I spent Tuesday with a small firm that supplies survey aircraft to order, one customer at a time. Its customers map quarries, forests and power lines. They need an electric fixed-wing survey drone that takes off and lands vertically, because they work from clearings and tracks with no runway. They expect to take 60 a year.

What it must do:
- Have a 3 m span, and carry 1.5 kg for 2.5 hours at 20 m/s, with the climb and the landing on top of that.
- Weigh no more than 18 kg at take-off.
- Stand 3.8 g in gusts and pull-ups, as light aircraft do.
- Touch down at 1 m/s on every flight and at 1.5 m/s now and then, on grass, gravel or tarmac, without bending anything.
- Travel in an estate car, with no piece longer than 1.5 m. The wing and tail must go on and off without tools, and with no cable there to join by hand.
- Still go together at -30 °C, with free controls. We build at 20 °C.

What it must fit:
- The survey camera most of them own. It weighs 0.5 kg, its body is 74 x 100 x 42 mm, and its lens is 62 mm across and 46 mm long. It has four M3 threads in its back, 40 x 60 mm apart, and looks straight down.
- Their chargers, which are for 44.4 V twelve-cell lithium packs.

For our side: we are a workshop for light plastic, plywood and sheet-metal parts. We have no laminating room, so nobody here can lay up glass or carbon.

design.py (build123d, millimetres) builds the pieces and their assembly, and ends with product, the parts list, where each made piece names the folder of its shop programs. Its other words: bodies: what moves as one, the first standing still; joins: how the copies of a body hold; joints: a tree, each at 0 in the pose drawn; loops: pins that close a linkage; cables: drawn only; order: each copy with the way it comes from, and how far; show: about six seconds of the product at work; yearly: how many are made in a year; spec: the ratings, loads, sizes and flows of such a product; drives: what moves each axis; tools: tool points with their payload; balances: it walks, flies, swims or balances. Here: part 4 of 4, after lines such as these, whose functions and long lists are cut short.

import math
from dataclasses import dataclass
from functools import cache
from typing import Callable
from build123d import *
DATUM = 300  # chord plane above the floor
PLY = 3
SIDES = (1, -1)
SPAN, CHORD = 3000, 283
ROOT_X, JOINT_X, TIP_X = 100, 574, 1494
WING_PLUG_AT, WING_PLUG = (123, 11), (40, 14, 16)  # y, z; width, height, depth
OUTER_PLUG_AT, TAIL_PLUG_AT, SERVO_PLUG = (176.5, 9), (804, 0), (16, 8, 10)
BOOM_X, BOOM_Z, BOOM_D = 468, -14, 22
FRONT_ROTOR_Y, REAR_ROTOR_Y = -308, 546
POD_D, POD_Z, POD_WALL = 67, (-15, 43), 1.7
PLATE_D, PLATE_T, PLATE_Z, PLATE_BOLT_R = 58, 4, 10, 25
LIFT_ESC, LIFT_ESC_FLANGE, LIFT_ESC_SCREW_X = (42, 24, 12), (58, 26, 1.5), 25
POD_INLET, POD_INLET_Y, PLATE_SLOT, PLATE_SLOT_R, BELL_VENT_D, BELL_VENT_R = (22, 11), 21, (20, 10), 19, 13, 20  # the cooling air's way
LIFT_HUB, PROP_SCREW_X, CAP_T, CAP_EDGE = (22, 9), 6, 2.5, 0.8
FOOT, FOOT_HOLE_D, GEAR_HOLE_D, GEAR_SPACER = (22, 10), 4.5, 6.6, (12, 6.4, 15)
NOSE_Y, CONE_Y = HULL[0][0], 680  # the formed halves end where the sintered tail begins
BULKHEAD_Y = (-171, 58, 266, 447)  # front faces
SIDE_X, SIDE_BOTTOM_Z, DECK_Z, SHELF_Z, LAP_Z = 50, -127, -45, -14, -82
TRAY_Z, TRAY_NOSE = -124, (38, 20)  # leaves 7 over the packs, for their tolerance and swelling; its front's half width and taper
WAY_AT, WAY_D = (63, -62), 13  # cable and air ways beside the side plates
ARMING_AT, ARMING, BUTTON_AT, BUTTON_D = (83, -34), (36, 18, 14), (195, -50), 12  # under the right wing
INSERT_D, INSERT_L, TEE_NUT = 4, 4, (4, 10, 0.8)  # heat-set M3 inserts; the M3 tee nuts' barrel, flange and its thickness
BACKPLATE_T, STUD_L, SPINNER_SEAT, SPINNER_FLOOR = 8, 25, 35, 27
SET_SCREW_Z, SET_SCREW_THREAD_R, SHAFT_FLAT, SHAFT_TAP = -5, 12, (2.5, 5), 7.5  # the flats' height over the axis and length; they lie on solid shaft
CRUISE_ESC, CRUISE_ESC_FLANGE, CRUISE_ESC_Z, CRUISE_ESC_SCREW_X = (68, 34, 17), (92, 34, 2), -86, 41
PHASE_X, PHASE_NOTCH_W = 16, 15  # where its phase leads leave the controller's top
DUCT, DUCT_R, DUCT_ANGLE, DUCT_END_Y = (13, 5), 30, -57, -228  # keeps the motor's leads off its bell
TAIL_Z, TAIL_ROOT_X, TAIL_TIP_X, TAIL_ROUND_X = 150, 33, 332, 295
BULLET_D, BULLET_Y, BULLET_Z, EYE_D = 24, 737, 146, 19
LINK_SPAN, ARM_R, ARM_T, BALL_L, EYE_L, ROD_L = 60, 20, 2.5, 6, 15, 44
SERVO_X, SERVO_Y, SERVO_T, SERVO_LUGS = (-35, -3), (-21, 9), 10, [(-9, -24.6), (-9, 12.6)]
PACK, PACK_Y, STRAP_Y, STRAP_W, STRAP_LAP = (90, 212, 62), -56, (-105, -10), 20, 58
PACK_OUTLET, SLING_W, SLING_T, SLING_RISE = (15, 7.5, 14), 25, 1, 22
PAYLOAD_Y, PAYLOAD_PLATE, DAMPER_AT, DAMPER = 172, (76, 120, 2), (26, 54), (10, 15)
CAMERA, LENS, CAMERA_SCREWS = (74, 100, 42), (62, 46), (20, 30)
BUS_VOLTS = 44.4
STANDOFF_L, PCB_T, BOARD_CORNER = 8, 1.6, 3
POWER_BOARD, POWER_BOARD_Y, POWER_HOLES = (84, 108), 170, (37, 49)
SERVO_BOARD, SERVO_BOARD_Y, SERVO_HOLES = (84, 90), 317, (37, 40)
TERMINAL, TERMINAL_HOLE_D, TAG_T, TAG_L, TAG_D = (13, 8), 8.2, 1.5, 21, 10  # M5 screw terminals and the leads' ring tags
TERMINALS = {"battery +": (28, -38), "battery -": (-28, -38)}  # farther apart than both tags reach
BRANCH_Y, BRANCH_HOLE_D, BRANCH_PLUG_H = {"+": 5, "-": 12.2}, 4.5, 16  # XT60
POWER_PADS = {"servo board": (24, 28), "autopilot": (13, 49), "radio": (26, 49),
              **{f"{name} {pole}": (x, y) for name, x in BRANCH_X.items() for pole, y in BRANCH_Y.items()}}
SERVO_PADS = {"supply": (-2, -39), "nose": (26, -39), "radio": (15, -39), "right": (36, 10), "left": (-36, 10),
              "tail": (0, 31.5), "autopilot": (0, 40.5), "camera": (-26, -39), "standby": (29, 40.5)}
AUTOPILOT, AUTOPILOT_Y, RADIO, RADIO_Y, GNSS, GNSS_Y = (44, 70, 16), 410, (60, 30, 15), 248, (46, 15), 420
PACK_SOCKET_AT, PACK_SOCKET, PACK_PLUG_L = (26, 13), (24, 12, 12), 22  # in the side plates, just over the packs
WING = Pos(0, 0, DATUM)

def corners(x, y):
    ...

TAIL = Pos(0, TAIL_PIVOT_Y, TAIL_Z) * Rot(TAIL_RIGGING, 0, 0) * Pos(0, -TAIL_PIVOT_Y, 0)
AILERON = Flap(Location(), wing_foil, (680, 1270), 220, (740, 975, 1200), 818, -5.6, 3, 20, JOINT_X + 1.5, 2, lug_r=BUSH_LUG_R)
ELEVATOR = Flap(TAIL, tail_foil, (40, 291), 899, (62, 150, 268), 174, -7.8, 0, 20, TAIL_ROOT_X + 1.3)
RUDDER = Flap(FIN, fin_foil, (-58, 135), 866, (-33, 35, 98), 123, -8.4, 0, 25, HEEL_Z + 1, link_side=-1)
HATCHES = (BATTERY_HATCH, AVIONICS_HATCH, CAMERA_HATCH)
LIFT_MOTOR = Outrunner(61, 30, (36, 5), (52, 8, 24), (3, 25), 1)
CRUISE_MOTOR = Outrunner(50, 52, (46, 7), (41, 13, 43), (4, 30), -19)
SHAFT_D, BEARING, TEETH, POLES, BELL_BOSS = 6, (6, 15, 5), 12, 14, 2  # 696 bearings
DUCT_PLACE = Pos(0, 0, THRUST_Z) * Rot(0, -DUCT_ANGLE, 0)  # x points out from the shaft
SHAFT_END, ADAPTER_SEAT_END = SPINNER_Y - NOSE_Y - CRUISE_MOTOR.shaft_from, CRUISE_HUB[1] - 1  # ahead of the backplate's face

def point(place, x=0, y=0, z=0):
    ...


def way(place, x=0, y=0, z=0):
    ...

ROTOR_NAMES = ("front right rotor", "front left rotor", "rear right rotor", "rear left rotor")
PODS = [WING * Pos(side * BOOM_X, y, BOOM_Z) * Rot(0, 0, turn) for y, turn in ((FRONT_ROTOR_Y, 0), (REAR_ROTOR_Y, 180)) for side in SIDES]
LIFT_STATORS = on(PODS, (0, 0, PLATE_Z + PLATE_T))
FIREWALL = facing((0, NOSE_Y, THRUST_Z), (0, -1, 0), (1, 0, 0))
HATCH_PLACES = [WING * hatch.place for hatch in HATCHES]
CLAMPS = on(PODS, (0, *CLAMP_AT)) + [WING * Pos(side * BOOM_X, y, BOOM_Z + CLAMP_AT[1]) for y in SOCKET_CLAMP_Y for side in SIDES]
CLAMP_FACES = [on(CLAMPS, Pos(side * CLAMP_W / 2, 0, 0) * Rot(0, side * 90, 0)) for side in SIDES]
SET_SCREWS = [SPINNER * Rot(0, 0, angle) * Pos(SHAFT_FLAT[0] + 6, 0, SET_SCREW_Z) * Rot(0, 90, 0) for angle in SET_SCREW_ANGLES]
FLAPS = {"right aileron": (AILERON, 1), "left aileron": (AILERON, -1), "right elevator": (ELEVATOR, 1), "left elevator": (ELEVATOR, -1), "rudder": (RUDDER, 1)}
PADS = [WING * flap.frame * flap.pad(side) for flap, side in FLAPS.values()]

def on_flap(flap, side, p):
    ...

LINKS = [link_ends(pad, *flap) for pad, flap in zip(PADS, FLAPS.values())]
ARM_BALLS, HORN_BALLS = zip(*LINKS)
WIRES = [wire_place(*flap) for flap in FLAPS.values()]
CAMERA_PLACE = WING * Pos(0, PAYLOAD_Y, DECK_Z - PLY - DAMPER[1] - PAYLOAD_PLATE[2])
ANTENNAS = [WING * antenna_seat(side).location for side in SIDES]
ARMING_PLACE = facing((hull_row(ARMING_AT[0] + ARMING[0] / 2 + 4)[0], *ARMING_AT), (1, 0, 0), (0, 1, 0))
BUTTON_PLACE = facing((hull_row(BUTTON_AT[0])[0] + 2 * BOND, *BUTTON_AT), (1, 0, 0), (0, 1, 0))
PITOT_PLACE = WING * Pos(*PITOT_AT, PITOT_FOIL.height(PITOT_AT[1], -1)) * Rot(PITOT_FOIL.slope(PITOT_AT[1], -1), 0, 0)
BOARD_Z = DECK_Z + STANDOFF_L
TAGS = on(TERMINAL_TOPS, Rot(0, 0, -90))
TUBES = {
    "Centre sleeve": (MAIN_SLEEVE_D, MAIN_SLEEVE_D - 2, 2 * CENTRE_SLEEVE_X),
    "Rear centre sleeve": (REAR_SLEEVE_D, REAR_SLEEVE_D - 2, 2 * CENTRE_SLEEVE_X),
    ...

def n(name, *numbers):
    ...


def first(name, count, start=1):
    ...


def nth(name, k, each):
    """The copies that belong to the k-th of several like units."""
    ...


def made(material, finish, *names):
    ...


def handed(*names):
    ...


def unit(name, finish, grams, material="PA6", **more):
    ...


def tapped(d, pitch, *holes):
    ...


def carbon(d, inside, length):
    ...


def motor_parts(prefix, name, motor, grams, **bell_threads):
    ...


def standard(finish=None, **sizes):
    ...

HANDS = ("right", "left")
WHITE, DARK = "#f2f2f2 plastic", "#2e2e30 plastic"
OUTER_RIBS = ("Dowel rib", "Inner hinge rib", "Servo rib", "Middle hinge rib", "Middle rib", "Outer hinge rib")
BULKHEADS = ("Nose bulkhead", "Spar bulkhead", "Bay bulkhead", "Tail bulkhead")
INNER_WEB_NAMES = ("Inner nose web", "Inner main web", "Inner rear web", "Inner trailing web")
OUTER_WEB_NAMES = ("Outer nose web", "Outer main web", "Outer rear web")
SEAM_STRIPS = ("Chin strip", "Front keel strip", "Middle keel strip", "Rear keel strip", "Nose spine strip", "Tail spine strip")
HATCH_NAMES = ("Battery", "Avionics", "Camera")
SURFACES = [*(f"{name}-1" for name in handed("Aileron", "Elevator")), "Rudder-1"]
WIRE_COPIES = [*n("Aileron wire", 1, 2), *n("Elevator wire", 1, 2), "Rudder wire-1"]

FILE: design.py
LIFT_PROPELLERS = ["Lift propeller CCW-1", "Lift propeller CW-1", "Lift propeller CW-2", "Lift propeller CCW-2"]
SERVO = "wing servo 30 x 10 x 32, 8.4 V, 1.0 Nm and 1.8 A at stall, metal gears 300:1, ball-borne output, position sensor"
BELL_TOP = LIFT_MOTOR.length + BELL_BOSS

PIECES = {
    **made("ASA", WHITE, *handed("Fuselage", "Inner top skin", "Outer top skin", "Outer bottom skin"), "Inner bottom skin", "Stub bottom skin",
           *(f"{name} hatch" for name in HATCH_NAMES), *INNER_WEB_NAMES, *OUTER_WEB_NAMES, "Aileron spar"),
    **made("PA12", WHITE, *handed("Root fitting", "Wing tip", "Stabiliser", "Aileron", "Elevator", "Outer nose strip", "Tip nose strip"), "Fin", "Rudder",
           "Boom saddle", "Pod", "Servo cover", "Keel former", "Bow former", "Inner nose strip", "Stub nose strip", "Hinge lug", "Pack guide", *SEAM_STRIPS,
           *(f"{name} {part}" for name in HATCH_NAMES for part in ("rim", "sill"))),
    **made("PA12", DARK, "Latch", "Nose ring", "Servo frame", *handed("Leg fairing")),
    **made("plywood", "plywood", *BULKHEADS, "Side plate", "Battery tray", "Deck", "Avionics tray", "Receiver shelf", "Root rib", "Inner rib", "Joint rib",
           "Outer root rib", *OUTER_RIBS, "Aileron end rib", "Tip rib"),
    **made("foam", "dark grey foam", "Battery seal", "Avionics seal"),
    **made("aluminium 6061-T6", "#232325 anodised", "Firewall", "Spinner", "Propeller adapter", "Propeller cap", "Motor plate", "Payload plate", "Boom socket"),
    **made("aluminium 7075-T6", "#232325 anodised", "Nose leg", "Gear bow"),
    **made("aluminium 7075-T6", "aluminium", "Nut plate"),
    **made("stainless steel 304", "stainless steel", "Aileron wire", "Elevator wire", "Rudder wire", "Wing tongue", "Tail tongue"),
    **made("FR4", "green", "Power board", "Servo board"),
    **{name: carbon(*size) for name, size in TUBES.items()},
    **motor_parts("Lift", "vented outrunner motor 5216, 220 rpm/V, 44 V 1500 W, with two 696ZZ bearings", LIFT_MOTOR, (135, 70, 100),
                  threads=tapped(3, 0.5, *(((side * PROP_SCREW_X, 0, BELL_TOP), (side * PROP_SCREW_X, 0, BELL_TOP - 5.5)) for side in SIDES))),
    **motor_parts("Cruise", "outrunner motor 4130, 230 rpm/V, 44 V 1800 W, with two 696ZZ bearings", CRUISE_MOTOR, (170, 85, 145),
                  threads=tapped(3, 0.5, ((0, 0, CRUISE_MOTOR.shaft_from), (0, 0, CRUISE_MOTOR.shaft_from + SHAFT_TAP)))),
    "Lift propeller CW": unit("carbon propeller 19 x 8, clockwise", DARK, 42, "carbon fibre"),
    "Lift propeller CCW": unit("carbon propeller 19 x 8, anticlockwise", DARK, 42, "carbon fibre"),
    "Cruise propeller": unit("carbon propeller 15 x 12", DARK, 40, "carbon fibre"),
    "Lift controller": unit("brushless speed controller 12S 60 A, sensorless, with current limit set to 34 A, active brake and finned flange", "#232325 paint", 45,
                            "aluminium 6061-T6"),
    "Cruise controller": unit("brushless speed controller 12S 80 A, sensorless, with current limit set to 40 A, active brake and flange", "#232325 paint", 85,
                              "aluminium 6061-T6"),
    "Servo": unit(SERVO, "#b02020 paint", 26, "aluminium 6061-T6"),
    "Servo arm": unit(SERVO, "aluminium", 2, "aluminium 6061-T6",
                      threads=tapped(2, 0.4, ((ARM_T / 2, 0, SERVO_T / 2 - ARM_R), (-ARM_T / 2, 0, SERVO_T / 2 - ARM_R)))),
    "Link ball": unit("ball link M2", "brass", 0.5, "brass C360"),
    "Link eye": unit("ball link M2", "black plastic", 0.3, threads=tapped(2, 0.4, ((EYE_L, 0, 0), (6.5, 0, 0)))),
    "Wing plug": unit("keyed panel connector, 4 x 60 A and 9 signal pins, male", "black plastic", 22),
    "Wing socket": unit("keyed panel connector, 4 x 60 A and 9 signal pins, female", "black plastic", 22),
    "Servo plug": unit("keyed panel connector, 8 pins 5 A, male", "green plastic", 3),
    "Servo socket": unit("keyed panel connector, 8 pins 5 A, female", "green plastic", 3),
    "Battery pack": unit("lithium battery pack 12S 44.4 V 15 Ah, with protection and thermistor", "#2a78c8 plastic", 2570, "PVC"),
    "Battery strap": unit("hook and loop strap 20 x 500", "black fabric", 9, "fabric"),
    "Battery sling": unit("webbing carrying strap 25 x 550, with hook and loop", "red fabric", 12, "fabric"),
    "Battery socket": unit("keyed panel socket, 2 x 150 A", "yellow plastic", 12),
    "Battery plug": unit("keyed battery plug, 2 x 150 A", "yellow plastic", 14),
    "Terminal": unit("solder-in screw terminal M5, 200 A", "steel", 8, "brass C360", threads=tapped(5, 0.8, ((0, 0, TERMINAL[1]), (0, 0, -PCB_T)))),
    "Battery tag": unit("crimp ring terminal M5, 10 to 16 mm2", "copper", 5, "copper"),
    "Arming socket": unit("keyed panel socket, 2 x 200 A", "black plastic", 22),
    "Arming plug": unit("anti-spark loop key 200 A, the main switch", "red plastic", 28),
    "Safety button": unit("lit safety push button 12 mm 5 V", "red plastic", 5),
    "Autopilot": unit("autopilot 5 V 2.5 W, with three damped inertial units, barometer, 14 outputs and two supply inputs", "dark grey paint", 60,
                      "aluminium 6061-T6"),
    "Radio": unit("control and video radio 2.4 GHz 20 km, 5 V 4 W, with two antenna sockets", "#232325 paint", 60, "aluminium 6061-T6"),
    "Antenna": unit("dipole antenna 2.4 GHz 3 dBi, with bulkhead foot", "black plastic", 10, "ABS"),
    "Satellite receiver": unit("satellite receiver with compass, CAN, 5 V 0.5 W", "black plastic", 36, "ABS"),
    "Pitot": unit("pitot mast with digital airspeed sensor, CAN, 5 V", "aluminium", 18, "aluminium 6061-T6"),
    "Pilot camera": unit("pilot's bullet camera 19 mm 8 V 1 W", DARK, 12, "ABS"),
    "Survey camera": unit("survey camera 61 MP with 35 mm lens, 8 V 5 W", "black plastic", 500, "aluminium 6061-T6",
                          threads=tapped(3, 0.5, *(((x, y, 0), (x, y, 6)) for x, y in corners(*CAMERA_SCREWS)))),
    "Damper": unit("vibration bobbin 10 x 15, M3 female", "blue rubber", 2.5, "silicone",
                   threads=tapped(3, 0.5, ((0, 0, 0), (0, 0, 6)), ((0, 0, DAMPER[1]), (0, 0, DAMPER[1] - 6)))),
    "Standoff": unit("hexagon standoff M3 x 8, female", "brass", 1.2, "brass C360", threads=tapped(3, 0.5, ((0, 0, 0), (0, 0, STANDOFF_L)))),
    "Grommet": unit("oval rubber grommet 20 x 10", "black rubber", 0.3, "rubber EPDM"),
    "Foot": unit("rubber buffer 22 x 10, M4 female", "black rubber", 6, "rubber EPDM", threads=tapped(4, 0.7, ((0, 0, FOOT[1]), (0, 0, FOOT[1] - 6)))),
    "Hinge bush": unit("polymer plain bearing 2 x 3.5 x 3", "dark grey plastic", 0.03, "acetal (POM)"),
    "Limiter": unit("flanged compression limiter for M3, 5 x 5", "zinc steel", 0.7, "steel DC01"),
    "Gear spacer": unit("round spacer 12 x 6.4 x 15", "aluminium", 3.3, "aluminium 6061-T6"),
    **{name: unit("large washer ISO 7093 for M3, 9 x 3.2 x 0.8", "steel", 0.35, "stainless steel 304") for name in ("Clamp washer", "Leg washer")},
    "Tee nut": unit("pronged tee nut M3", "zinc steel", 0.6, "steel DC01", threads=tapped(3, 0.5, ((0, 0, -PLY), (0, 0, TEE_NUT[2])))),
    **standard("blackened steel", Firewall_screw="ISO10642 M3x8", Cruise_motor_screw="ISO10642 M4x10", Propeller_screw="ISO7380 M3x16",
               Spinner_screw="ISO4762 M3x35", Set_screw="ISO4026 M4x6", Clamp_screw="ISO4762 M3x25", Clamp_nut="ISO10511 M3"),
    **standard("#f2f2f2 paint", Lid_screw="ISO10642 M3x16", Pin_screw="ISO7380 M3x10"),
    # Machine screws go in with threadlocker; those of hatches, booms and propellers have a nylon patch
    **standard(Insert="INSERT M3x4", Belly_screw="ISO4762 M3x8", Plate_screw="ISO4762 M3x10", Lift_motor_screw="ISO10642 M3x8",
               Servo_screw="TAPPING 2.2x6.5", Cover_screw="TAPPING 2.2x6.5", Pushrod=f"ROD M2x{ROD_L}", Arm_screw="ISO4762 M2x8", Horn_screw="ISO4762 M2x12",
               Horn_nut="ISO4032 M2", Rod_nut="ISO4032 M2", Propeller_washer="ISO7089 M8", Propeller_nut="ISO7040 M8", Standoff_screw="ISO7380 M3x6",
               Board_screw="ISO7380 M3x6", Terminal_screw="ISO7380 M5x8", Gear_screw="ISO7380 M6x30", Foot_screw="ISO7380 M4x10",
               Leg_screw="ISO4762 M3x35", Leg_nut="ISO10511 M3",
               Heel_screw="TAPPING 2.9x9.5", Lift_controller_screw="TAPPING 2.2x6.5", Cruise_controller_screw="ISO10642 M3x8",
               Damper_screw="ISO7380 M3x8", Payload_screw="ISO7380 M3x6", Camera_screw="ISO7380 M3x6"),
}

PIECES["Propeller adapter"]["threads"] = [{"male": True, "d": 8, "pitch": 1.25, "from": [0, 0, STUD_L], "to": [0, 0, ADAPTER_SEAT_END + 2]}]

BODIES, JOINTS, LOOPS, DRIVES, JOINS = {"airframe": []}, [], [], [], []


def join(how, piece, *others):
    JOINS.extend([piece, other, how] for other in others)


def put(what, toward=(0, 0, 1), travel=40):
    return {"put": [what] if isinstance(what, str) else list(what), "from": [round(v, 5) for v in toward], "travel": travel}


def group(name, contents, toward, travel):
    """Built aside, then put in as one."""
    return [{"group": name, "steps": contents}, put(f"@{name}", toward, travel)]


def hinge(name, place, axis, on_body="airframe", throw=None):
    JOINTS.append({"name": name, "type": "hinge", "on": on_body, "moves": name, "at": list(place), "axis": list(axis),
                   **({"range": [-throw, throw]} if throw else {})})


def motor_copies(prefix, k):
    return [*(f"{prefix} {part}-{k + 1}" for part in ("stator", "winding", "bell")), *nth(f"{prefix} bearing outer ring", k, 2),
            *nth(f"{prefix} bearing inner ring", k, 2)]


ABOVE, BELOW, AHEAD, BEHIND, RIGHT, LEFT = (0, 0, 1), (0, 0, -1), (0, -1, 0), (0, 1, 0), (1, 0, 0), (-1, 0, 0)


def lift_unit(k):
    """Joint, drive and assembly of the k-th lift rotor, with its arm."""
    name, i, side = ROTOR_NAMES[k], k + 1, k % 2 + 1
    arm, out = f"{'Front' if k < 2 else 'Rear'} arm-{side}", way(PODS[k], 0, -1)
    BODIES[name] = [f"Lift bell-{i}", *nth("Lift bearing inner ring", k, 2), LIFT_PROPELLERS[k], f"Propeller cap-{i}", *nth("Propeller screw", k, 2)]
    hinge(name, point(LIFT_STATORS[k]), ABOVE)
    DRIVES.append({"joint": name, "by": [f"Lift stator-{i}", f"Lift bell-{i}"], "rated": 1.3, "peak": 2.0, "speed": 42000})  # 66 N at 7000 rpm
    join("press", f"Motor plate-{i}", f"Grommet-{i}")
    join("press", f"Pod-{i}", f"Insert-{i + 10}")  # heat-set
    join("glue", f"Pod-{i}", *nth("Limiter", k, 4))
    join("press", f"Boom saddle-{side}", f"Insert-{i + 14}")  # heat-set
    join("clamp", f"Pod-{i}", arm)
    join("clamp", f"Boom socket-{side}", arm)
    drive = [put(motor_copies("Lift", k)), put(f"Motor plate-{i}", BELOW), put(nth("Lift motor screw", k, 4), BELOW), put(f"Grommet-{i}", BELOW)]
    pod = [put(f"Pod-{i}"), put(f"Insert-{i + 10}", way(PODS[k], 1)), put(nth("Limiter", k, 4), BELOW), *group(f"{name} drive", drive, ABOVE, 60),
           put(nth("Plate screw", k, 4), BELOW), put(f"Lift controller-{i}", BELOW), put(nth("Lift controller screw", k, 2), BELOW)]

    def clamp(j):
        head, nut_side = (way(faces[j - 1], z=1) for faces in CLAMP_FACES)
        return [put(f"Clamp washer-{j}", head), put(f"Clamp screw-{j}", head), put(f"Clamp washer-{j + len(CLAMPS)}", nut_side), put(f"Clamp nut-{j}", nut_side)]

    return [put(f"Insert-{i + 14}", BELOW), put(arm, out, 140), put(f"Pin screw-{i + 4}", BELOW), *clamp(i + 4),
            *group(f"{name} pod", pod, out, 60), put(f"Pin screw-{i}", way(PODS[k], 1)), *clamp(i)]


def servo_drive(k):
    """Joints, drive and assembly of the k-th control surface."""
    (name, (flap, side)), pad, i, far = list(FLAPS.items())[k], PADS[k], k + 1, k + 1 + len(FLAPS)
    along, outward = way(pad, side), way(pad, flap.link_side)
    BODIES[name] = [SURFACES[k], f"Link ball-{far}", f"Horn screw-{i}", f"Horn nut-{i}"]
    BODIES[f"{name} servo"] = [f"Servo arm-{i}", f"Link ball-{i}", f"Arm screw-{i}"]
    BODIES[f"{name} rod"] = [f"Pushrod-{i}", *n("Link eye", i, far), *n("Rod nut", i, far)]
    hinge(name, on_flap(flap, side, flap.pivot(flap.horn_x)), way(WIRES[k], z=side), throw=flap.throw)
    hinge(f"{name} servo", point(pad, z=SERVO_T / 2), along)
    hinge(f"{name} rod", point(ARM_BALLS[k]), along, f"{name} servo")
    LOOPS.append({"between": [f"{name} rod", name], "type": "ball", "at": list(point(HORN_BALLS[k])), "axis": list(along)})
    DRIVES.append({"joint": name, "by": [f"Servo-{i}", f"Servo arm-{i}"], "rated": 0.4, "peak": 1.0, "speed": 450})
    servo = [put(f"Servo cover-{i}"), put([f"Servo-{i}", f"Servo arm-{i}"], way(pad, z=1)), put(nth("Servo screw", k, 2), way(pad, z=1))]
    link = [put(f"Pushrod-{i}")]
    for j, end in zip((i, far), LINKS[k]):
        link += [put(f"Rod nut-{j}", way(end, -1), 20), put([f"Link eye-{j}", f"Link ball-{j}"], way(end, -1), 20)]
    return [put(SURFACES[k], BEHIND), put(WIRE_COPIES[k], way(WIRES[k], z=-1), round(flap.wire_to - flap.wire_from) + 20),
            *group(f"{name} servo unit", servo, way(pad, z=-1), 30), put(nth("Cover screw", k, 4), way(pad, z=-1), 15),
            *group(f"{name} link", link, way(pad, z=-1), 20), put(f"Horn nut-{i}", -outward, 8), put([f"Arm screw-{i}", f"Horn screw-{i}"], outward, 14)]


def root_fitting_steps(k):
    fitting, out = f"Root fitting {HANDS[k]}-1", (SIDES[k], 0, 0)
    join("glue", fitting, f"Fuselage {HANDS[k]}-1", "Centre sleeve-1", "Rear centre sleeve-1", f"Wing socket-{k + 1}", *nth("Wing tongue", k, 2))
    return group(f"{HANDS[k]} root", [put(fitting), put(nth("Wing tongue", k, 2), (-SIDES[k], 0, 0), 50), put(f"Wing socket-{k + 1}", out)], out, 60)


def inner_panel(k):
    """The tubes are bonded in the saddle alone and slide in the ribs, so that the skins can grow in the sun."""
    i, out, inward = k + 1, (SIDES[k], 0, 0), (-SIDES[k], 0, 0)
    saddle, socket, main, rear, sleeve, short, root, joint, bottom, stub, nose, stub_nose = (f"{name}-{i}" for name in (
        "Boom saddle", "Boom socket", "Main spar", "Rear spar", "Outer sleeve", "Dowel sleeve", "Root rib", "Joint rib", "Inner bottom skin",
        "Stub bottom skin", "Inner nose strip", "Stub nose strip"))
    top, ribs, webs = f"Inner top skin {HANDS[k]}-1", n("Inner rib", i + 4, i + 2, i), [f"{name}-{i}" for name in INNER_WEB_NAMES]
    latches, tongues = nth("Latch", k, 2), nth("Wing tongue", k + 2, 2)
    join("glue", saddle, socket, main, rear, sleeve, short, top, bottom, stub)
    for piece in (root, *ribs, *webs, nose):
        join("glue", piece, top, bottom)
    for web in webs:
        join("glue", web, root, *ribs, saddle)
    join("glue", *ribs[:2])
    join("glue", root, f"Wing plug-{i}", *latches)
    join("glue", joint, top, stub, f"Servo socket-{i}", *tongues)
    join("glue", top, bottom, stub)
    join("glue", stub_nose, top, stub)
    for latch, tongue in zip(latches, nth("Wing tongue", k, 2)):
        join("snap", latch, tongue)
    contents = [put(saddle), put(socket, BEHIND, 290), put(sleeve, out, 200), put([main, rear], inward), put(short, out),
                *(put(piece, inward, 270) for piece in (*ribs, root)),
                *group(f"{HANDS[k]} joint rib", [put(joint), put(tongues, inward), put(f"Servo socket-{i}", out)], out, 40),
                put(webs), put([nose, stub_nose], AHEAD), put([f"Wing plug-{i}", *latches], inward), put([bottom, stub], BELOW, 60), put(top),
                *lift_unit(k), *lift_unit(k + 2)]
    return group(f"{HANDS[k]} inner panel", contents, out, 400)


def outer_panel(k):
    """The spar is bonded in the two innermost ribs and slides in the others, so that the skins can grow in the sun."""
    i, out, inward = k + 1, (SIDES[k], 0, 0), (-SIDES[k], 0, 0)
    spar, root, closer, end, last, frame, dowel, joiner = (f"{name}-{i}" for name in (
        "Outer spar", "Outer root rib", "Aileron spar", "Aileron end rib", "Tip rib", "Servo frame", "Wing dowel", "Outer joiner"))
    top, bottom, tip, *noses = (f"{name} {HANDS[k]}-1" for name in ("Outer top skin", "Outer bottom skin", "Wing tip", "Outer nose strip", "Tip nose strip"))
    ribs, webs, latches = [f"{name}-{i}" for name in OUTER_RIBS], [f"{name}-{i}" for name in OUTER_WEB_NAMES], nth("Latch", k + 2, 2)
    join("glue", spar, root, joiner, ribs[0])
    for sheet in (top, bottom):
        join("glue", sheet, root, *ribs, end, last, closer, tip, *webs, *noses)
    for web, count in zip(webs, (5, 6, 8)):
        join("glue", web, root, *[*ribs, end, last][:count])
    join("glue", bottom, top, frame)
    join("glue", closer, *ribs[1:])
    join("glue", root, dowel, f"Servo plug-{i}", *latches)
    join("glue", dowel, ribs[0])
    lugs, bushes = nth("Hinge lug", k, 3), nth("Hinge bush", k, 3)
    for lug, bush, hinge_rib_name in zip(lugs, bushes, ribs[1::2]):
        join("glue", lug, hinge_rib_name, closer)
        join("press", lug, bush)
    for latch, tongue in zip(latches, nth("Wing tongue", k + 2, 2)):
        join("snap", latch, tongue)
    contents = [put(spar), put(root, inward), *(put(piece, out, 560) for piece in ribs), put(closer, BEHIND, 90), put(lugs, BEHIND),
                put(bushes, out, 10), put([joiner, dowel], inward, 170),
                put(webs), put([f"Servo plug-{i}", *latches], inward), put([end, last], BELOW), *(put(strip, AHEAD) for strip in noses),
                *group(f"{HANDS[k]} lower skin", [put(bottom), put(frame)], BELOW, 40), put(tip), put(top), *servo_drive(k),
                *([] if k else [put("Pitot-1", way(PITOT_PLACE, z=-1))])]
    return group(f"{HANDS[k]} outer panel", contents, out, 270)


def stabiliser_half(k):
    half, latches = f"Stabiliser {HANDS[k]}-1", nth("Latch", k + 4, 2)
    join("glue", half, f"Servo plug-{k + 3}", *latches)
    for latch, tongue in zip(latches, n("Tail tongue", 1, 2)):
        join("snap", latch, tongue)
    contents = [put(half), put([f"Servo plug-{k + 3}", *latches], (-SIDES[k], 0, 0)), *servo_drive(k + 2)]
    return group(f"{HANDS[k]} stabiliser", contents, (SIDES[k], 0, 0), 110)


def hatch_steps(k):
    cover, rim, sill, seal = (f"{HATCH_NAMES[k]} {part}-1" for part in ("hatch", "rim", "sill", "seal"))
    out, inward, inserts = way(HATCH_PLACES[k], z=1), way(HATCH_PLACES[k], z=-1), nth("Insert", k + 2, 2)
    seals, screws = ([seal], nth("Lid screw", k, 2)) if HATCHES[k].sealed else ([], first("Belly screw", 2))
    join("glue", sill, *seals, "Fuselage right-1", "Fuselage left-1")
    join("glue", cover, rim)
    join("press", sill, *inserts)  # heat-set
    return [put(inserts + seals, out), *group(f"{HATCH_NAMES[k].lower()} cover", [put(cover), put(rim, inward)], out, 40), put(screws, out)]


for half_name, antenna in zip(handed("Fuselage"), n("Antenna", 1, 2)):
    join("glue", f"{half_name}-1", *(f"{name}-1" for name in (*BULKHEADS, *SEAM_STRIPS, "Keel former", "Bow former", "Nose ring", "Fin")), antenna)
for k, (plate_name, socket_name, plug_name) in enumerate(zip(*(n(name, 1, 2) for name in ("Side plate", "Battery socket", "Battery plug")))):
    join("glue", plate_name, *nth("Pack guide", k, 2))
    join("glue", plate_name, *(f"{name}-1" for name in (*BULKHEADS[:3], "Battery tray", "Deck", "Centre sleeve", "Rear centre sleeve", "Keel former")), socket_name)
    join("press", plug_name, socket_name)  # held by its spring contacts, and pulled by hand
join("glue", "Fuselage right-1", "Fuselage left-1", "Arming socket-1", "Safety button-1")
join("glue", "Rear centre sleeve-1", "Rear joiner-1")
join("glue", "Bow former-1", "Nut plate-1", *n("Gear spacer", 1, 2))
join("glue", "Gear bow-1", *(f"{name}-1" for name in handed("Leg fairing")))
join("glue", "Tail bulkhead-1", "Avionics tray-1", "Receiver shelf-1")
join("glue", "Avionics tray-1", "Bay bulkhead-1")
for carrier, taped in (("Avionics tray", "Autopilot"), ("Receiver shelf", "Satellite receiver"), ("Deck", "Radio")):
    join("glue", f"{carrier}-1", f"{taped}-1")  # foam mounting tape, which peels off for a change
join("glue", "Pitot-1", "Outer bottom skin right-1")
join("glue", "Fin-1", "Front tail rod-1", "Rear tail rod-1", "Pilot camera-1", *n("Tail tongue", 1, 2), *n("Servo socket", 3, 4))
join("press", "Arming plug-1", "Arming socket-1")  # held by its spring contacts, and pulled by hand
join("press", "Nose ring-1", *first("Insert", 4))  # heat-set
join("press", "Nose bulkhead-1", *n("Tee nut", 1, 2))
join("solder", "Power board-1", *first("Terminal", len(TERMINALS)))
join("tie", "Battery sling-1", *n("Battery pack", 1, 2))
for strap_name in n("Battery strap", 1, 2):
    join("tie", strap_name, "Battery tray-1", *n("Battery pack", 1, 2))

BODIES["cruise propeller"] = ["Cruise bell-1", *n("Cruise bearing inner ring", 1, 2), "Propeller adapter-1", *n("Set screw", 1, 2), "Cruise propeller-1",
                              "Propeller washer-1", "Propeller nut-1", "Spinner-1", "Spinner screw-1"]
hinge("cruise propeller", point(FIREWALL), AHEAD)
DRIVES.append({"joint": "cruise propeller", "by": ["Cruise stator-1", "Cruise bell-1"], "rated": 1.0, "peak": 1.7, "speed": 51000})

# Ribs, sleeves, dowels, tongues and panel plugs are bonded on the mating panel or its jig, pushed home, and hinge lugs on their wire, so that they line up.
# ASA is joined to ASA by solvent cement, and to ribs and sintered pieces by an elastic adhesive. The heavy leads are soldered to their sockets on the bench.
ORDER = [
    put("Side plate-1"), put(["Battery tray-1", "Deck-1"], LEFT), put("Side plate-2", LEFT), put("Spar bulkhead-1", BELOW, 100), put("Nose bulkhead-1", AHEAD),
    put(n("Tee nut", 1, 2), AHEAD), put("Bay bulkhead-1", BEHIND), put("Avionics tray-1", BEHIND), put("Tail bulkhead-1", BEHIND), put("Receiver shelf-1", AHEAD),
    put("Keel former-1", BELOW, 60), put(first("Pack guide", 4)), put("Battery socket-1", RIGHT), put("Battery socket-2", LEFT),
    put([f"{name}-1" for name in SEAM_STRIPS[:4]], BELOW),
    put(first("Standoff", 8), ABOVE, 90), put(first("Standoff screw", 8), BELOW, 100), put(first("Damper", 4), BELOW, 100),
    put(first("Damper screw", 4), ABOVE, 90), put("Fuselage left-1", LEFT, 110),
    {"put": ["Battery sill-1"], "path": [[40, 0, 0], [0, 0, 4], [130, 0, 0]]},
    put([*(f"{name} sill-1" for name in HATCH_NAMES[1:]), *(f"{name}-1" for name in SEAM_STRIPS[4:]), "Nose ring-1"], RIGHT, 170),
    *group("bow former with its threads", [put("Bow former-1"), put("Nut plate-1", AHEAD), put(n("Gear spacer", 1, 2), BELOW)], RIGHT, 200),
    *group("tail", [put("Fin-1"), put(["Front tail rod-1", "Rear tail rod-1", *n("Tail tongue", 1, 2), "Servo socket-3"], RIGHT, 170),
                    put("Servo socket-4", LEFT), put("Pilot camera-1", AHEAD), *servo_drive(4), put("Heel screw-1", BELOW)], RIGHT, 220),
    put("Fuselage right-1", RIGHT, 140), *root_fitting_steps(0), *root_fitting_steps(1), put(["Centre sleeve-1", "Rear centre sleeve-1"], RIGHT, 220),
    put(["Arming socket-1", "Safety button-1"], RIGHT), *(put(f"Antenna-{k + 1}", way(place, z=1)) for k, place in enumerate(ANTENNAS)),
    put("Nose leg-1", BELOW), put("Leg washer-1", RIGHT), put("Leg screw-1", RIGHT), put("Leg washer-2", LEFT), put("Leg nut-1", LEFT),
    *group("main gear", [put("Gear bow-1"), put([f"{name}-1" for name in handed("Leg fairing")])], BELOW, 40), put(n("Gear screw", 1, 2), BELOW),
    put(first("Foot", 3), BELOW), put(first("Foot screw", 3)), put(first("Insert", 4), AHEAD),
    *group("cruise drive", [put(motor_copies("Cruise", 0)), put("Firewall-1", AHEAD), put(first("Cruise motor screw", 4), AHEAD)], AHEAD, 80),
    put(first("Firewall screw", 4), AHEAD), put("Propeller adapter-1", AHEAD), *(put(f"Set screw-{k + 1}", way(place, z=1)) for k, place in enumerate(SET_SCREWS)),
    {"put": ["Cruise controller-1"], "path": [[0, 40, 0], [0, 0, 200]]}, put(n("Cruise controller screw", 1, 2), BEHIND, 20),
    {"group": "power board", "steps": [put("Power board-1"), put(first("Terminal", len(TERMINALS)))]},
    {"put": ["@power board"], "path": [[0, 0, 10], [0, 160, 0], [0, 0, 120]]},
    *({"put": [name], "path": [[0, -54, 0], [0, 0, 120]]} for name in ("Autopilot-1", "Satellite receiver-1")),
    put(["Radio-1", "Servo board-1"], ABOVE, 120), put(first("Board screw", 8), ABOVE, 120),
    {"put": n("Battery tag", 1, 2), "path": [[0, 0, 10], [0, 14, 0], [0, 0, 120]]},
    put(first("Terminal screw", len(TERMINALS)), ABOVE, 120),
    *group("payload", [put("Survey camera-1"), put("Payload plate-1"), put(first("Camera screw", 4))], BELOW, 120), put(first("Payload screw", 4), BELOW, 120),
    put(["Main joiner-1", "Rear joiner-1"], RIGHT, 600), *inner_panel(0), *inner_panel(1), *outer_panel(0), *outer_panel(1), *stabiliser_half(0),
    *stabiliser_half(1),
    *group("battery", [put("Battery pack-1"), put("Battery pack-2"), {"put": ["Battery sling-1"], "in_place": "threaded"}], ABOVE, 190),
    {"put": n("Battery strap", 1, 2), "in_place": "threaded"},
    *({"put": [f"Battery plug-{k + 1}"], "path": [[-14 * side, 0, 0], [0, 0, 60]]} for k, side in enumerate(SIDES)),
    *hatch_steps(0), *hatch_steps(1), *hatch_steps(2),
    put(LIFT_PROPELLERS), put(first("Propeller cap", 4)), put(first("Propeller screw", 8)),
    *(put(f"{name}-1", AHEAD, 60) for name in ("Cruise propeller", "Propeller washer", "Propeller nut", "Spinner", "Spinner screw")),
    put("Arming plug-1", RIGHT),
]

# Wiring
# 44.4 V bus: two 12S packs side by side, each with its own protection (90 A each at most, on 150 A plugs and 6 mm2) -> 200 A arming plug -> 10 mm2 -> power board.
#   60 A in the hover, 136 A at full lift, 179 A for the seconds of a transition. With the arming plug pulled, every drive is dead.
#   The controllers' own limits keep it so at any throttle: a lift controller draws 34 A (1500 W, 66 N) and gives 46 A a phase (2.0 Nm) at most,
#   the cruise controller draws 40 A and gives 41 A a phase (1.7 Nm). No motor has a brake or an encoder.
#   No fuse is common to two branches, so that a shorted controller or loom takes out that drive alone:
#   power board -> four 50 A fuses -> XT60 plugs, 4 mm2 -> the wing sockets' 60 A pins -> a sleeved loom through each arm -> lift controller -> three phases;
#   power board -> 50 A fuse -> XT60 plug, 4 mm2 -> cruise controller -> three phases through the nose ring's duct.
#   A zero-drift monitor on the board's shunts counts the charge to 0.01 A, and reports by I2C in the autopilot's supply lead.
# 5 V rail, 1.5 A of 5, from the power board on fuses of its own, held up by a diode and a capacitor while a branch's fuse clears: the radio (fused again;
#   a coax to each antenna), the autopilot, and through it the safety button, which holds all outputs off, and on a four-core CAN lead each
#   the satellite receiver and the pitot. A standby 5 V of 0.8 A goes from the servo board to the autopilot's second supply input.
# Three 8 V rails of 5 A from the servo board, each fused, on 5 A pins; a servo takes 1.8 A at stall and has its own position sensor:
#   right aileron and left elevator 3.6 A; left aileron and right elevator 3.6 A; rudder, standby 5 V and, fused again, both cameras 3.3 A.
# Signals: autopilot -> servo board -> wing looms (two controllers, aileron servo, CAN), nose lead (cruise controller), tail leads (three servos, video).
# Servos, controllers and motors part from their leads at small inline plugs, which aren't drawn
RED, BLACK, BLUE, SIGNAL = "red rubber", "black rubber", "blue rubber", "orange rubber"
CORE_D, CAN_D, LOOM_SLEEVE, CABLES = 1.3, 3, "dark grey fabric", []


def lead(d, finish, *route, side=1, place=WING, aside=0):
    """A cable through the points of a route, or beside them."""
    spots = [point(place, side * x, y, z) for x, y, z in route]
    legs = [(b - a).normalized() for a, b in zip(spots, spots[1:])]
    through = []
    for spot, before, after in zip(spots, legs[:1] + legs, legs + legs[-1:]):
        heading = (before + after).normalized()
        beside = Vector(heading.Y, -heading.X).normalized() if abs(heading.Z) < 0.9 else Vector(1, 0)
        through.append(["airframe", [round(v, 1) for v in spot + beside * aside], [round(v, 3) for v in heading]])
    CABLES.append({"d": d, "finish": finish, "through": through})


def ribbon(*route, side=1):
    """Ground, supply and signal, side by side."""
    for k, colour in zip((-1, 0, 1), (BLACK, RED, SIGNAL)):
        lead(CORE_D, colour, *route, side=side, aside=k * (CORE_D + 0.1))


def pad(name, above=0, pads=POWER_PADS, board_y=POWER_BOARD_Y):
    return pads[name][0], board_y + pads[name][1], BOARD_Z + PCB_T + above


def header(name, above=0):
    return pad(name, above, SERVO_PADS, SERVO_BOARD_Y)


def tag_end(k, beyond=0, aside=0):
    """Where a lead leaves the k-th ring tag."""
    return tuple(point(TAGS[k], TAG_L + beyond, aside, TAG_D / 2) - point(WING))


def on_tail(*at):
    return tuple(point(TAIL, *at))


def in_duct(r, y, aside):
    return tuple(point(DUCT_PLACE, r, y, aside))


SOCKET_X, PLUG_X, ARMING_X = ROOT_X - WING_PLUG[2], ROOT_X + WING_PLUG[2], point(ARMING_PLACE).X - ARMING[2]
PIN_Y, PIN_Z = [PACK_SOCKET_AT[0] + side * 5.5 for side in SIDES], PACK_SOCKET_AT[1]
OUTLET_Y, OUTLET_Z = PACK_Y + PACK[1] / 2 + 4, TRAY_Z + 4 + PACK_OUTLET[2]
PACK_PLUG_X, PACK_SOCKET_X = SIDE_X - PACK_PLUG_L, SIDE_X + PACK_SOCKET[2]
AUTOPILOT_FRONT, AUTOPILOT_TOP, RADIO_TOP = AUTOPILOT_Y - AUTOPILOT[1] / 2, DECK_Z + AUTOPILOT[2], DECK_Z + RADIO[2]
ESC_Y = BULKHEAD_Y[0] - 7

# The packs' own leads: the lower pack's to the right socket, the upper pack's to the left
for colour, x, y, turn in ((BLACK, 11, PIN_Y[0], [(12, 43, 13), (18, 35, PIN_Z)]), (RED, 4, PIN_Y[1], [(4, 41, 13), (10.5, 27, PIN_Z)])):
    over = [(x, 55.5, -22), (x, 57, -4), (x, 52.5, 8), *turn, (PACK_PLUG_X - 3, y, PIN_Z), (PACK_PLUG_X, y, PIN_Z)]
    lead(5, colour, (x - 15, OUTLET_Y, OUTLET_Z), (x - 15, OUTLET_Y, OUTLET_Z + 4), (x - 7.5, OUTLET_Y, -78), (x, OUTLET_Y, -56), *over)
    lead(5, colour, (x, OUTLET_Y, OUTLET_Z + PACK[2]), *over, side=-1)
for side in SIDES:
    lead(5, BLACK, (PACK_SOCKET_X, PIN_Y[0], PIN_Z), (71, 41, 8), (73, 58, -4), (66, 74, -14), (51, 81, -16),
         *([(10, 82, -18), (-12, 86, -20), (-23, 97, -23), tag_end(1, 4, 2.5), tag_end(1, 0, 2.5)] if side > 0 else
           [(-x, y, z) for x, y, z in ((-38, 87, -20), (-31.5, 98, -23), tag_end(1, 4, -2.5), tag_end(1, 0, -2.5))]), side=side)
lead(5, RED, (PACK_SOCKET_X, PIN_Y[1], PIN_Z), (72, 25, 3), (73, 33, -13), (65, 46, -24), (62, 60, -29), (68, 71, -31), (ARMING_X, ARMING_AT[0] - 7, -31))
lead(5, RED, (-PACK_SOCKET_X, PIN_Y[1], PIN_Z), (-72, 25, 3), (-76, 40, -16), (-69, 63, -29), (-51, 74, -33), (0, 73, -34), (51, 74, -35),
     (ARMING_X, ARMING_AT[0] - 9, -37))
lead(7, RED, (ARMING_X, ARMING_AT[0] + 7, ARMING_AT[1]), (52, 88, -30), (35, 94, -26), tag_end(0, 2), tag_end(0))

# Cruise drive; the loops in the nose let the motor come out forward and the controller aft
for pole, colour in ((1, RED), (-1, BLACK)):
    name = "cruise +" if pole > 0 else "cruise -"
    lead(4.5, colour, pad(name), pad(name, BRANCH_PLUG_H), (-2, 168 - 3 * pole, -3 - 2.5 * pole), (-9, 143, 1 - 2.5 * pole), (-26, 116, -7 - 2.5 * pole),
         (-40, 101, -21 - 2.5 * pole), (-51, 95, -29 - 2.5 * pole), (-63, 82, -48 - 2.5 * pole),
         *((-WAY_AT[0], y, WAY_AT[1] - 2.4 * pole) for y in (60, 30, -60, -168)), (-56, -205, -64 - 2.5 * pole), (-42, -228, -72 - 3 * pole),
         (-24, -224, -80 - 3 * pole), (-20, -202, CRUISE_ESC_Z - 3 * pole), (-20, BULKHEAD_Y[0] + PLY - CRUISE_ESC[2], CRUISE_ESC_Z - 3 * pole))
for k, colour in zip((-1, 0, 1), (RED, BLACK, BLUE)):
    lead(3.5, colour, in_duct(CRUISE_MOTOR.base[0] / 2, NOSE_Y + 3, 3.8 * k), in_duct(28, NOSE_Y + 7, 3.8 * k), in_duct(DUCT_R, NOSE_Y + 15, 3.8 * k),
         in_duct(DUCT_R, NOSE_Y + 26, 3.8 * k), in_duct(DUCT_R, DUCT_END_Y - 8, 3.8 * k), in_duct(DUCT_R, DUCT_END_Y, 3.8 * k),
         *((PHASE_X + 4 * k, y, z) for y, z in ((-214, -68), (-206, -50), (-195, -36), (-181, -42), (ESC_Y, -58), (ESC_Y, CRUISE_ESC_Z + CRUISE_ESC[1] / 2))))
    for pod_place in PODS:  # through the grommet and between the base's arms, to the winding
        lead(3.5, colour, *((3.8 * k, y, z) for y, z in ((-9, POD_Z[0] + LIFT_ESC[2]), (-16, 3), (-PLATE_SLOT_R, PLATE_Z + 2),
                                                         (-PLATE_SLOT_R, PLATE_Z + PLATE_T + LIFT_MOTOR.core[1] - 2))), place=pod_place)

# Wings and stabiliser
for side in SIDES:
    for name, colour, pin_y, bends in (("front right +", RED, 107, [(26, 165, -3), (38, 143, 3), (52, 122, 4), (70, 109, 9.5)]),
                                       ("front right -", BLACK, 113.5, [(26, 174, 1), (41, 151, 5), (55, 130, 5), (72, 115.5, 10)]),
                                       ("rear right +", RED, 120, [(40, 165, -7), (53, 147, -4), (66, 130, 4), (76, 121.5, 9.5)]),
                                       ("rear right -", BLACK, 126.5, [(42, 175, -5), (55, 157, -3), (68, 138, 4), (77, 128.5, 9.5)])):
        lead(4.5, colour, pad(name), pad(name, BRANCH_PLUG_H), *bends, (SOCKET_X, pin_y, WING_PLUG_AT[1]), side=side)
    lead(5, LOOM_SLEEVE, header("right"), header("right", 10), (36, 312, -9), (36, 267, -8), (44, 240, -11), (56, 222, -13), (66, 195, -9), (71, 165, 0),
         (76, 143, 8), (SOCKET_X, 136, WING_PLUG_AT[1]), side=side)
    for start, lane, way_in, pod_y, ahead in ((111, 143.5, (148, 141, 131), FRONT_ROTOR_Y, -1), (121, 152.5, (163, 170, 180), REAR_ROTOR_Y, 1)):
        lead(8, LOOM_SLEEVE, (PLUG_X, start, 10), (160, lane - 17, 9), (216, lane, 7), (331, lane, 7), (425, way_in[0], 11), (450, way_in[0], 10),
             (465, way_in[1], 0), (BOOM_X, way_in[2] + 2 * ahead, -10), (BOOM_X, way_in[2] + 26 * ahead, BOOM_Z), (BOOM_X, way_in[2] + 60 * ahead, BOOM_Z),
             (BOOM_X, pod_y - 44 * ahead, BOOM_Z), (BOOM_X, pod_y - ahead * LIFT_ESC[1] / 2, BOOM_Z - 6.5), side=side)
    ribbon((PLUG_X, 131, 14), (165, 143, 15), (216, 150, 16), (331, 150, 16), (420, 156, 19), (450, 160, 19), (495, 167, 15),
           (JOINT_X - SERVO_PLUG[2], *OUTER_PLUG_AT), side=side)
    ribbon((JOINT_X + SERVO_PLUG[2], OUTER_PLUG_AT[0] - 3, OUTER_PLUG_AT[1]), (678, 168, 9), (741, 172, 8.5), (765, 166, 7), (AILERON.horn_x + SERVO_X[0], 160, 2),
           side=side)
    ribbon(on_tail(TAIL_ROOT_X + SERVO_PLUG[2], TAIL_PLUG_AT[0], 0), on_tail(64, 806, 0), on_tail(95, 824, 0), on_tail(121, 830, 0),
           on_tail(ELEVATOR.horn_x + SERVO_X[0], 834, 0), side=side)
lead(CAN_D, LOOM_SLEEVE, (PLUG_X, 128, 15), (165, 137, 16), (216, 145.5, 16), (331, 145.5, 16), (420, 151, 19), (450, 155, 19), (495, 162, 15),
     (JOINT_X - SERVO_PLUG[2], OUTER_PLUG_AT[0] - 5, OUTER_PLUG_AT[1]))
lead(CAN_D, LOOM_SLEEVE, (JOINT_X + SERVO_PLUG[2], OUTER_PLUG_AT[0] + 3, OUTER_PLUG_AT[1]), (678, 173, 9), (741, 178, 10), (800, 180, 13),
     (861, 176, 9), (912, 178, 12), (925, 178, 8), tuple(point(PITOT_PLACE, z=6) - point(WING)))
TAIL_WAY = [header("tail"), (-7, 352, -21), (-17, 378, -21), (-19, 420, -24), (-19, 448, -26), (-10, 560, -33), (0, 680, -35), (0, 745, -20), (0, 770, 30)]
TAIL_ENDS = [[(-4, 768, 113), (-4.5, 783, 131), (-5, 798, 139), (-11, 803, 145.5), on_tail(SERVO_PLUG[2] - TAIL_ROOT_X, TAIL_PLUG_AT[0], 0)],  # left elevator
             [(0, 760, 110), (0, 774, 134), (0, 772, 144), (0, BULLET_Y + 20, BULLET_Z)],  # pilot camera
             [(1, 770, 113), (0, 783, 131), (1, 798, 140), (11, 803, 146), on_tail(TAIL_ROOT_X - SERVO_PLUG[2], TAIL_PLUG_AT[0], 0)],  # right elevator
             [(1, 790, 60), (0.5, 802, RUDDER.horn_x + SERVO_X[0])]]  # rudder
for k, ending in enumerate(TAIL_ENDS):
    ribbon(*((x + 4.2 * (k - 1.5), y, z) for x, y, z in TAIL_WAY), *ending)

# Avionics
ribbon(header("nose"), (27, 275, -24), (33, 264, -19), (42, 242, -19), (51, 228, -24), (63, 190, -42), (65, 150, -58),
       *((WAY_AT[0], y, WAY_AT[1]) for y in (100, 56, -60, -168)), (57, -200, -66), (42, -212, -78), (30, -202, CRUISE_ESC_Z),
       (28, BULKHEAD_Y[0] + PLY - CRUISE_ESC[2], CRUISE_ESC_Z))
for colour, aside in ((RED, 0), (BLACK, 4)):
    lead(2, colour, pad("servo board"), (23, 203, -19), (17, 222, -14), (4, 258, -14), (-2, 274, -19), header("supply"), aside=aside)
    lead(CORE_D, colour, pad("radio"), (26, 221, -25), (24, 231, -22), (22, RADIO_Y - 10, RADIO_TOP), aside=aside / 3)
lead(4, LOOM_SLEEVE, pad("autopilot"), pad("autopilot", 8), (8, 232, -8), (-8, 267, -6), (-8, 340, -6), (-6, 372, -9), (-5, AUTOPILOT_FRONT + 10, AUTOPILOT_TOP + 9),
     (-5, AUTOPILOT_FRONT + 11, AUTOPILOT_TOP))
lead(4.5, LOOM_SLEEVE, header("autopilot"), header("autopilot", 10), (2, 362, -14), (5, 373, -10), (7, 384, -15), (8, AUTOPILOT_FRONT + 13, AUTOPILOT_TOP))
for colour, aside in ((RED, 0), (BLACK, CORE_D + 0.1)):
    lead(CORE_D, colour, header("standby"), header("standby", 8), (27, 366, -22), (22, 384, -21), (18, AUTOPILOT_FRONT + 17, AUTOPILOT_TOP), aside=aside)
ribbon(header("radio"), (15, 276, -25), (15, 266, -22), (15, RADIO_Y + 10, RADIO_TOP))
ribbon((24, RADIO_Y + 10, RADIO_TOP), (23, 268, -15), (20, 345, -14), (17, 378, -17), (17, AUTOPILOT_FRONT + 9, AUTOPILOT_TOP))
lead(CAN_D, LOOM_SLEEVE, (AUTOPILOT[0] / 2, 404, -36), (33, 406, -32), (38, 412, -20), (34, 418, -9), (GNSS[0] / 2, GNSS_Y, -7))
ribbon((point(BUTTON_PLACE, z=-14).X, *BUTTON_AT), (66, 204, -44), (52, 232, -26), (45, 267, -22), (47, 350, -24), (34, 388, -34), (AUTOPILOT[0] / 2, 392, -36))
ribbon((-20, PAYLOAD_Y + CAMERA[1] / 2, -85), (-20, 245, -85), (-28, 267, -78), (-46, 284, -62), (-50, 286, -42), (-45, 283, -22), (-31, 279, -20), header("camera"))
for side, antenna_place in zip(SIDES, ANTENNAS):
    lead(2.8, BLACK, (RADIO[0] / 2, RADIO_Y + 6, DECK_Z + 9), (40, 258, -34), (46, 268, -31), (54, 286, -46), (50, 298, -92), (45, 309, -106), (43, 342, -106),
         (32, 395, -100), *((abs(p.X), p.Y, p.Z - DATUM) for p in (point(antenna_place, z=z) for z in (-20, -8))), side=side)


def rotors(turns):
    return {name: -360 * turns if "propeller CW" in propeller_name else 360 * turns for name, propeller_name in zip(ROTOR_NAMES, LIFT_PROPELLERS)}


def controls(roll, pitch, yaw):
    return dict(zip(FLAPS, (roll, -roll, pitch, pitch, yaw)))


product = {
    "name": "VTOL fixed-wing survey drone, 3 m span",
    "yearly": 60,
    "pieces": PIECES,
    "bodies": BODIES,
    "joins": JOINS,
    "joints": JOINTS,
    "loops": LOOPS,
    "drives": DRIVES,
    "tools": [{"on": "Payload plate-1", "at": list(point(CAMERA_PLACE)), "payload_kg": 1.5}],
    "balances": True,
    "cables": CABLES,
    "order": ORDER,
    "show": [{"move": rotors(3), "seconds": 1.5, "steady": True},
             {"move": {**rotors(5), "cruise propeller": 720}, "seconds": 1, "steady": True},
             {"move": {"cruise propeller": 1800, **controls(20, -20, 25)}, "seconds": 1, "steady": True},
             {"move": {"cruise propeller": 3240, **controls(-20, 20, -25)}, "seconds": 1.3, "steady": True},
             {"move": {**rotors(8), "cruise propeller": 3600, **controls(0, 0, 0)}, "seconds": 1.5, "steady": True}],
    # 16 kg at take-off, less 1.5 kg of payload, plus the camera that is drawn. Power and hours hold at 20 m/s; 22 m/s takes 460 W, for 2.2 h
    "spec": {"size": [SPAN, None, None], "grams": 15000, "volts": BUS_VOLTS, "watts": 400, "run_hours": 2.5,
             "loads": [{"on": "Motor plate-1", "newtons": 65, "way": list(ABOVE)}]},  # a lift rotor at full thrust
}
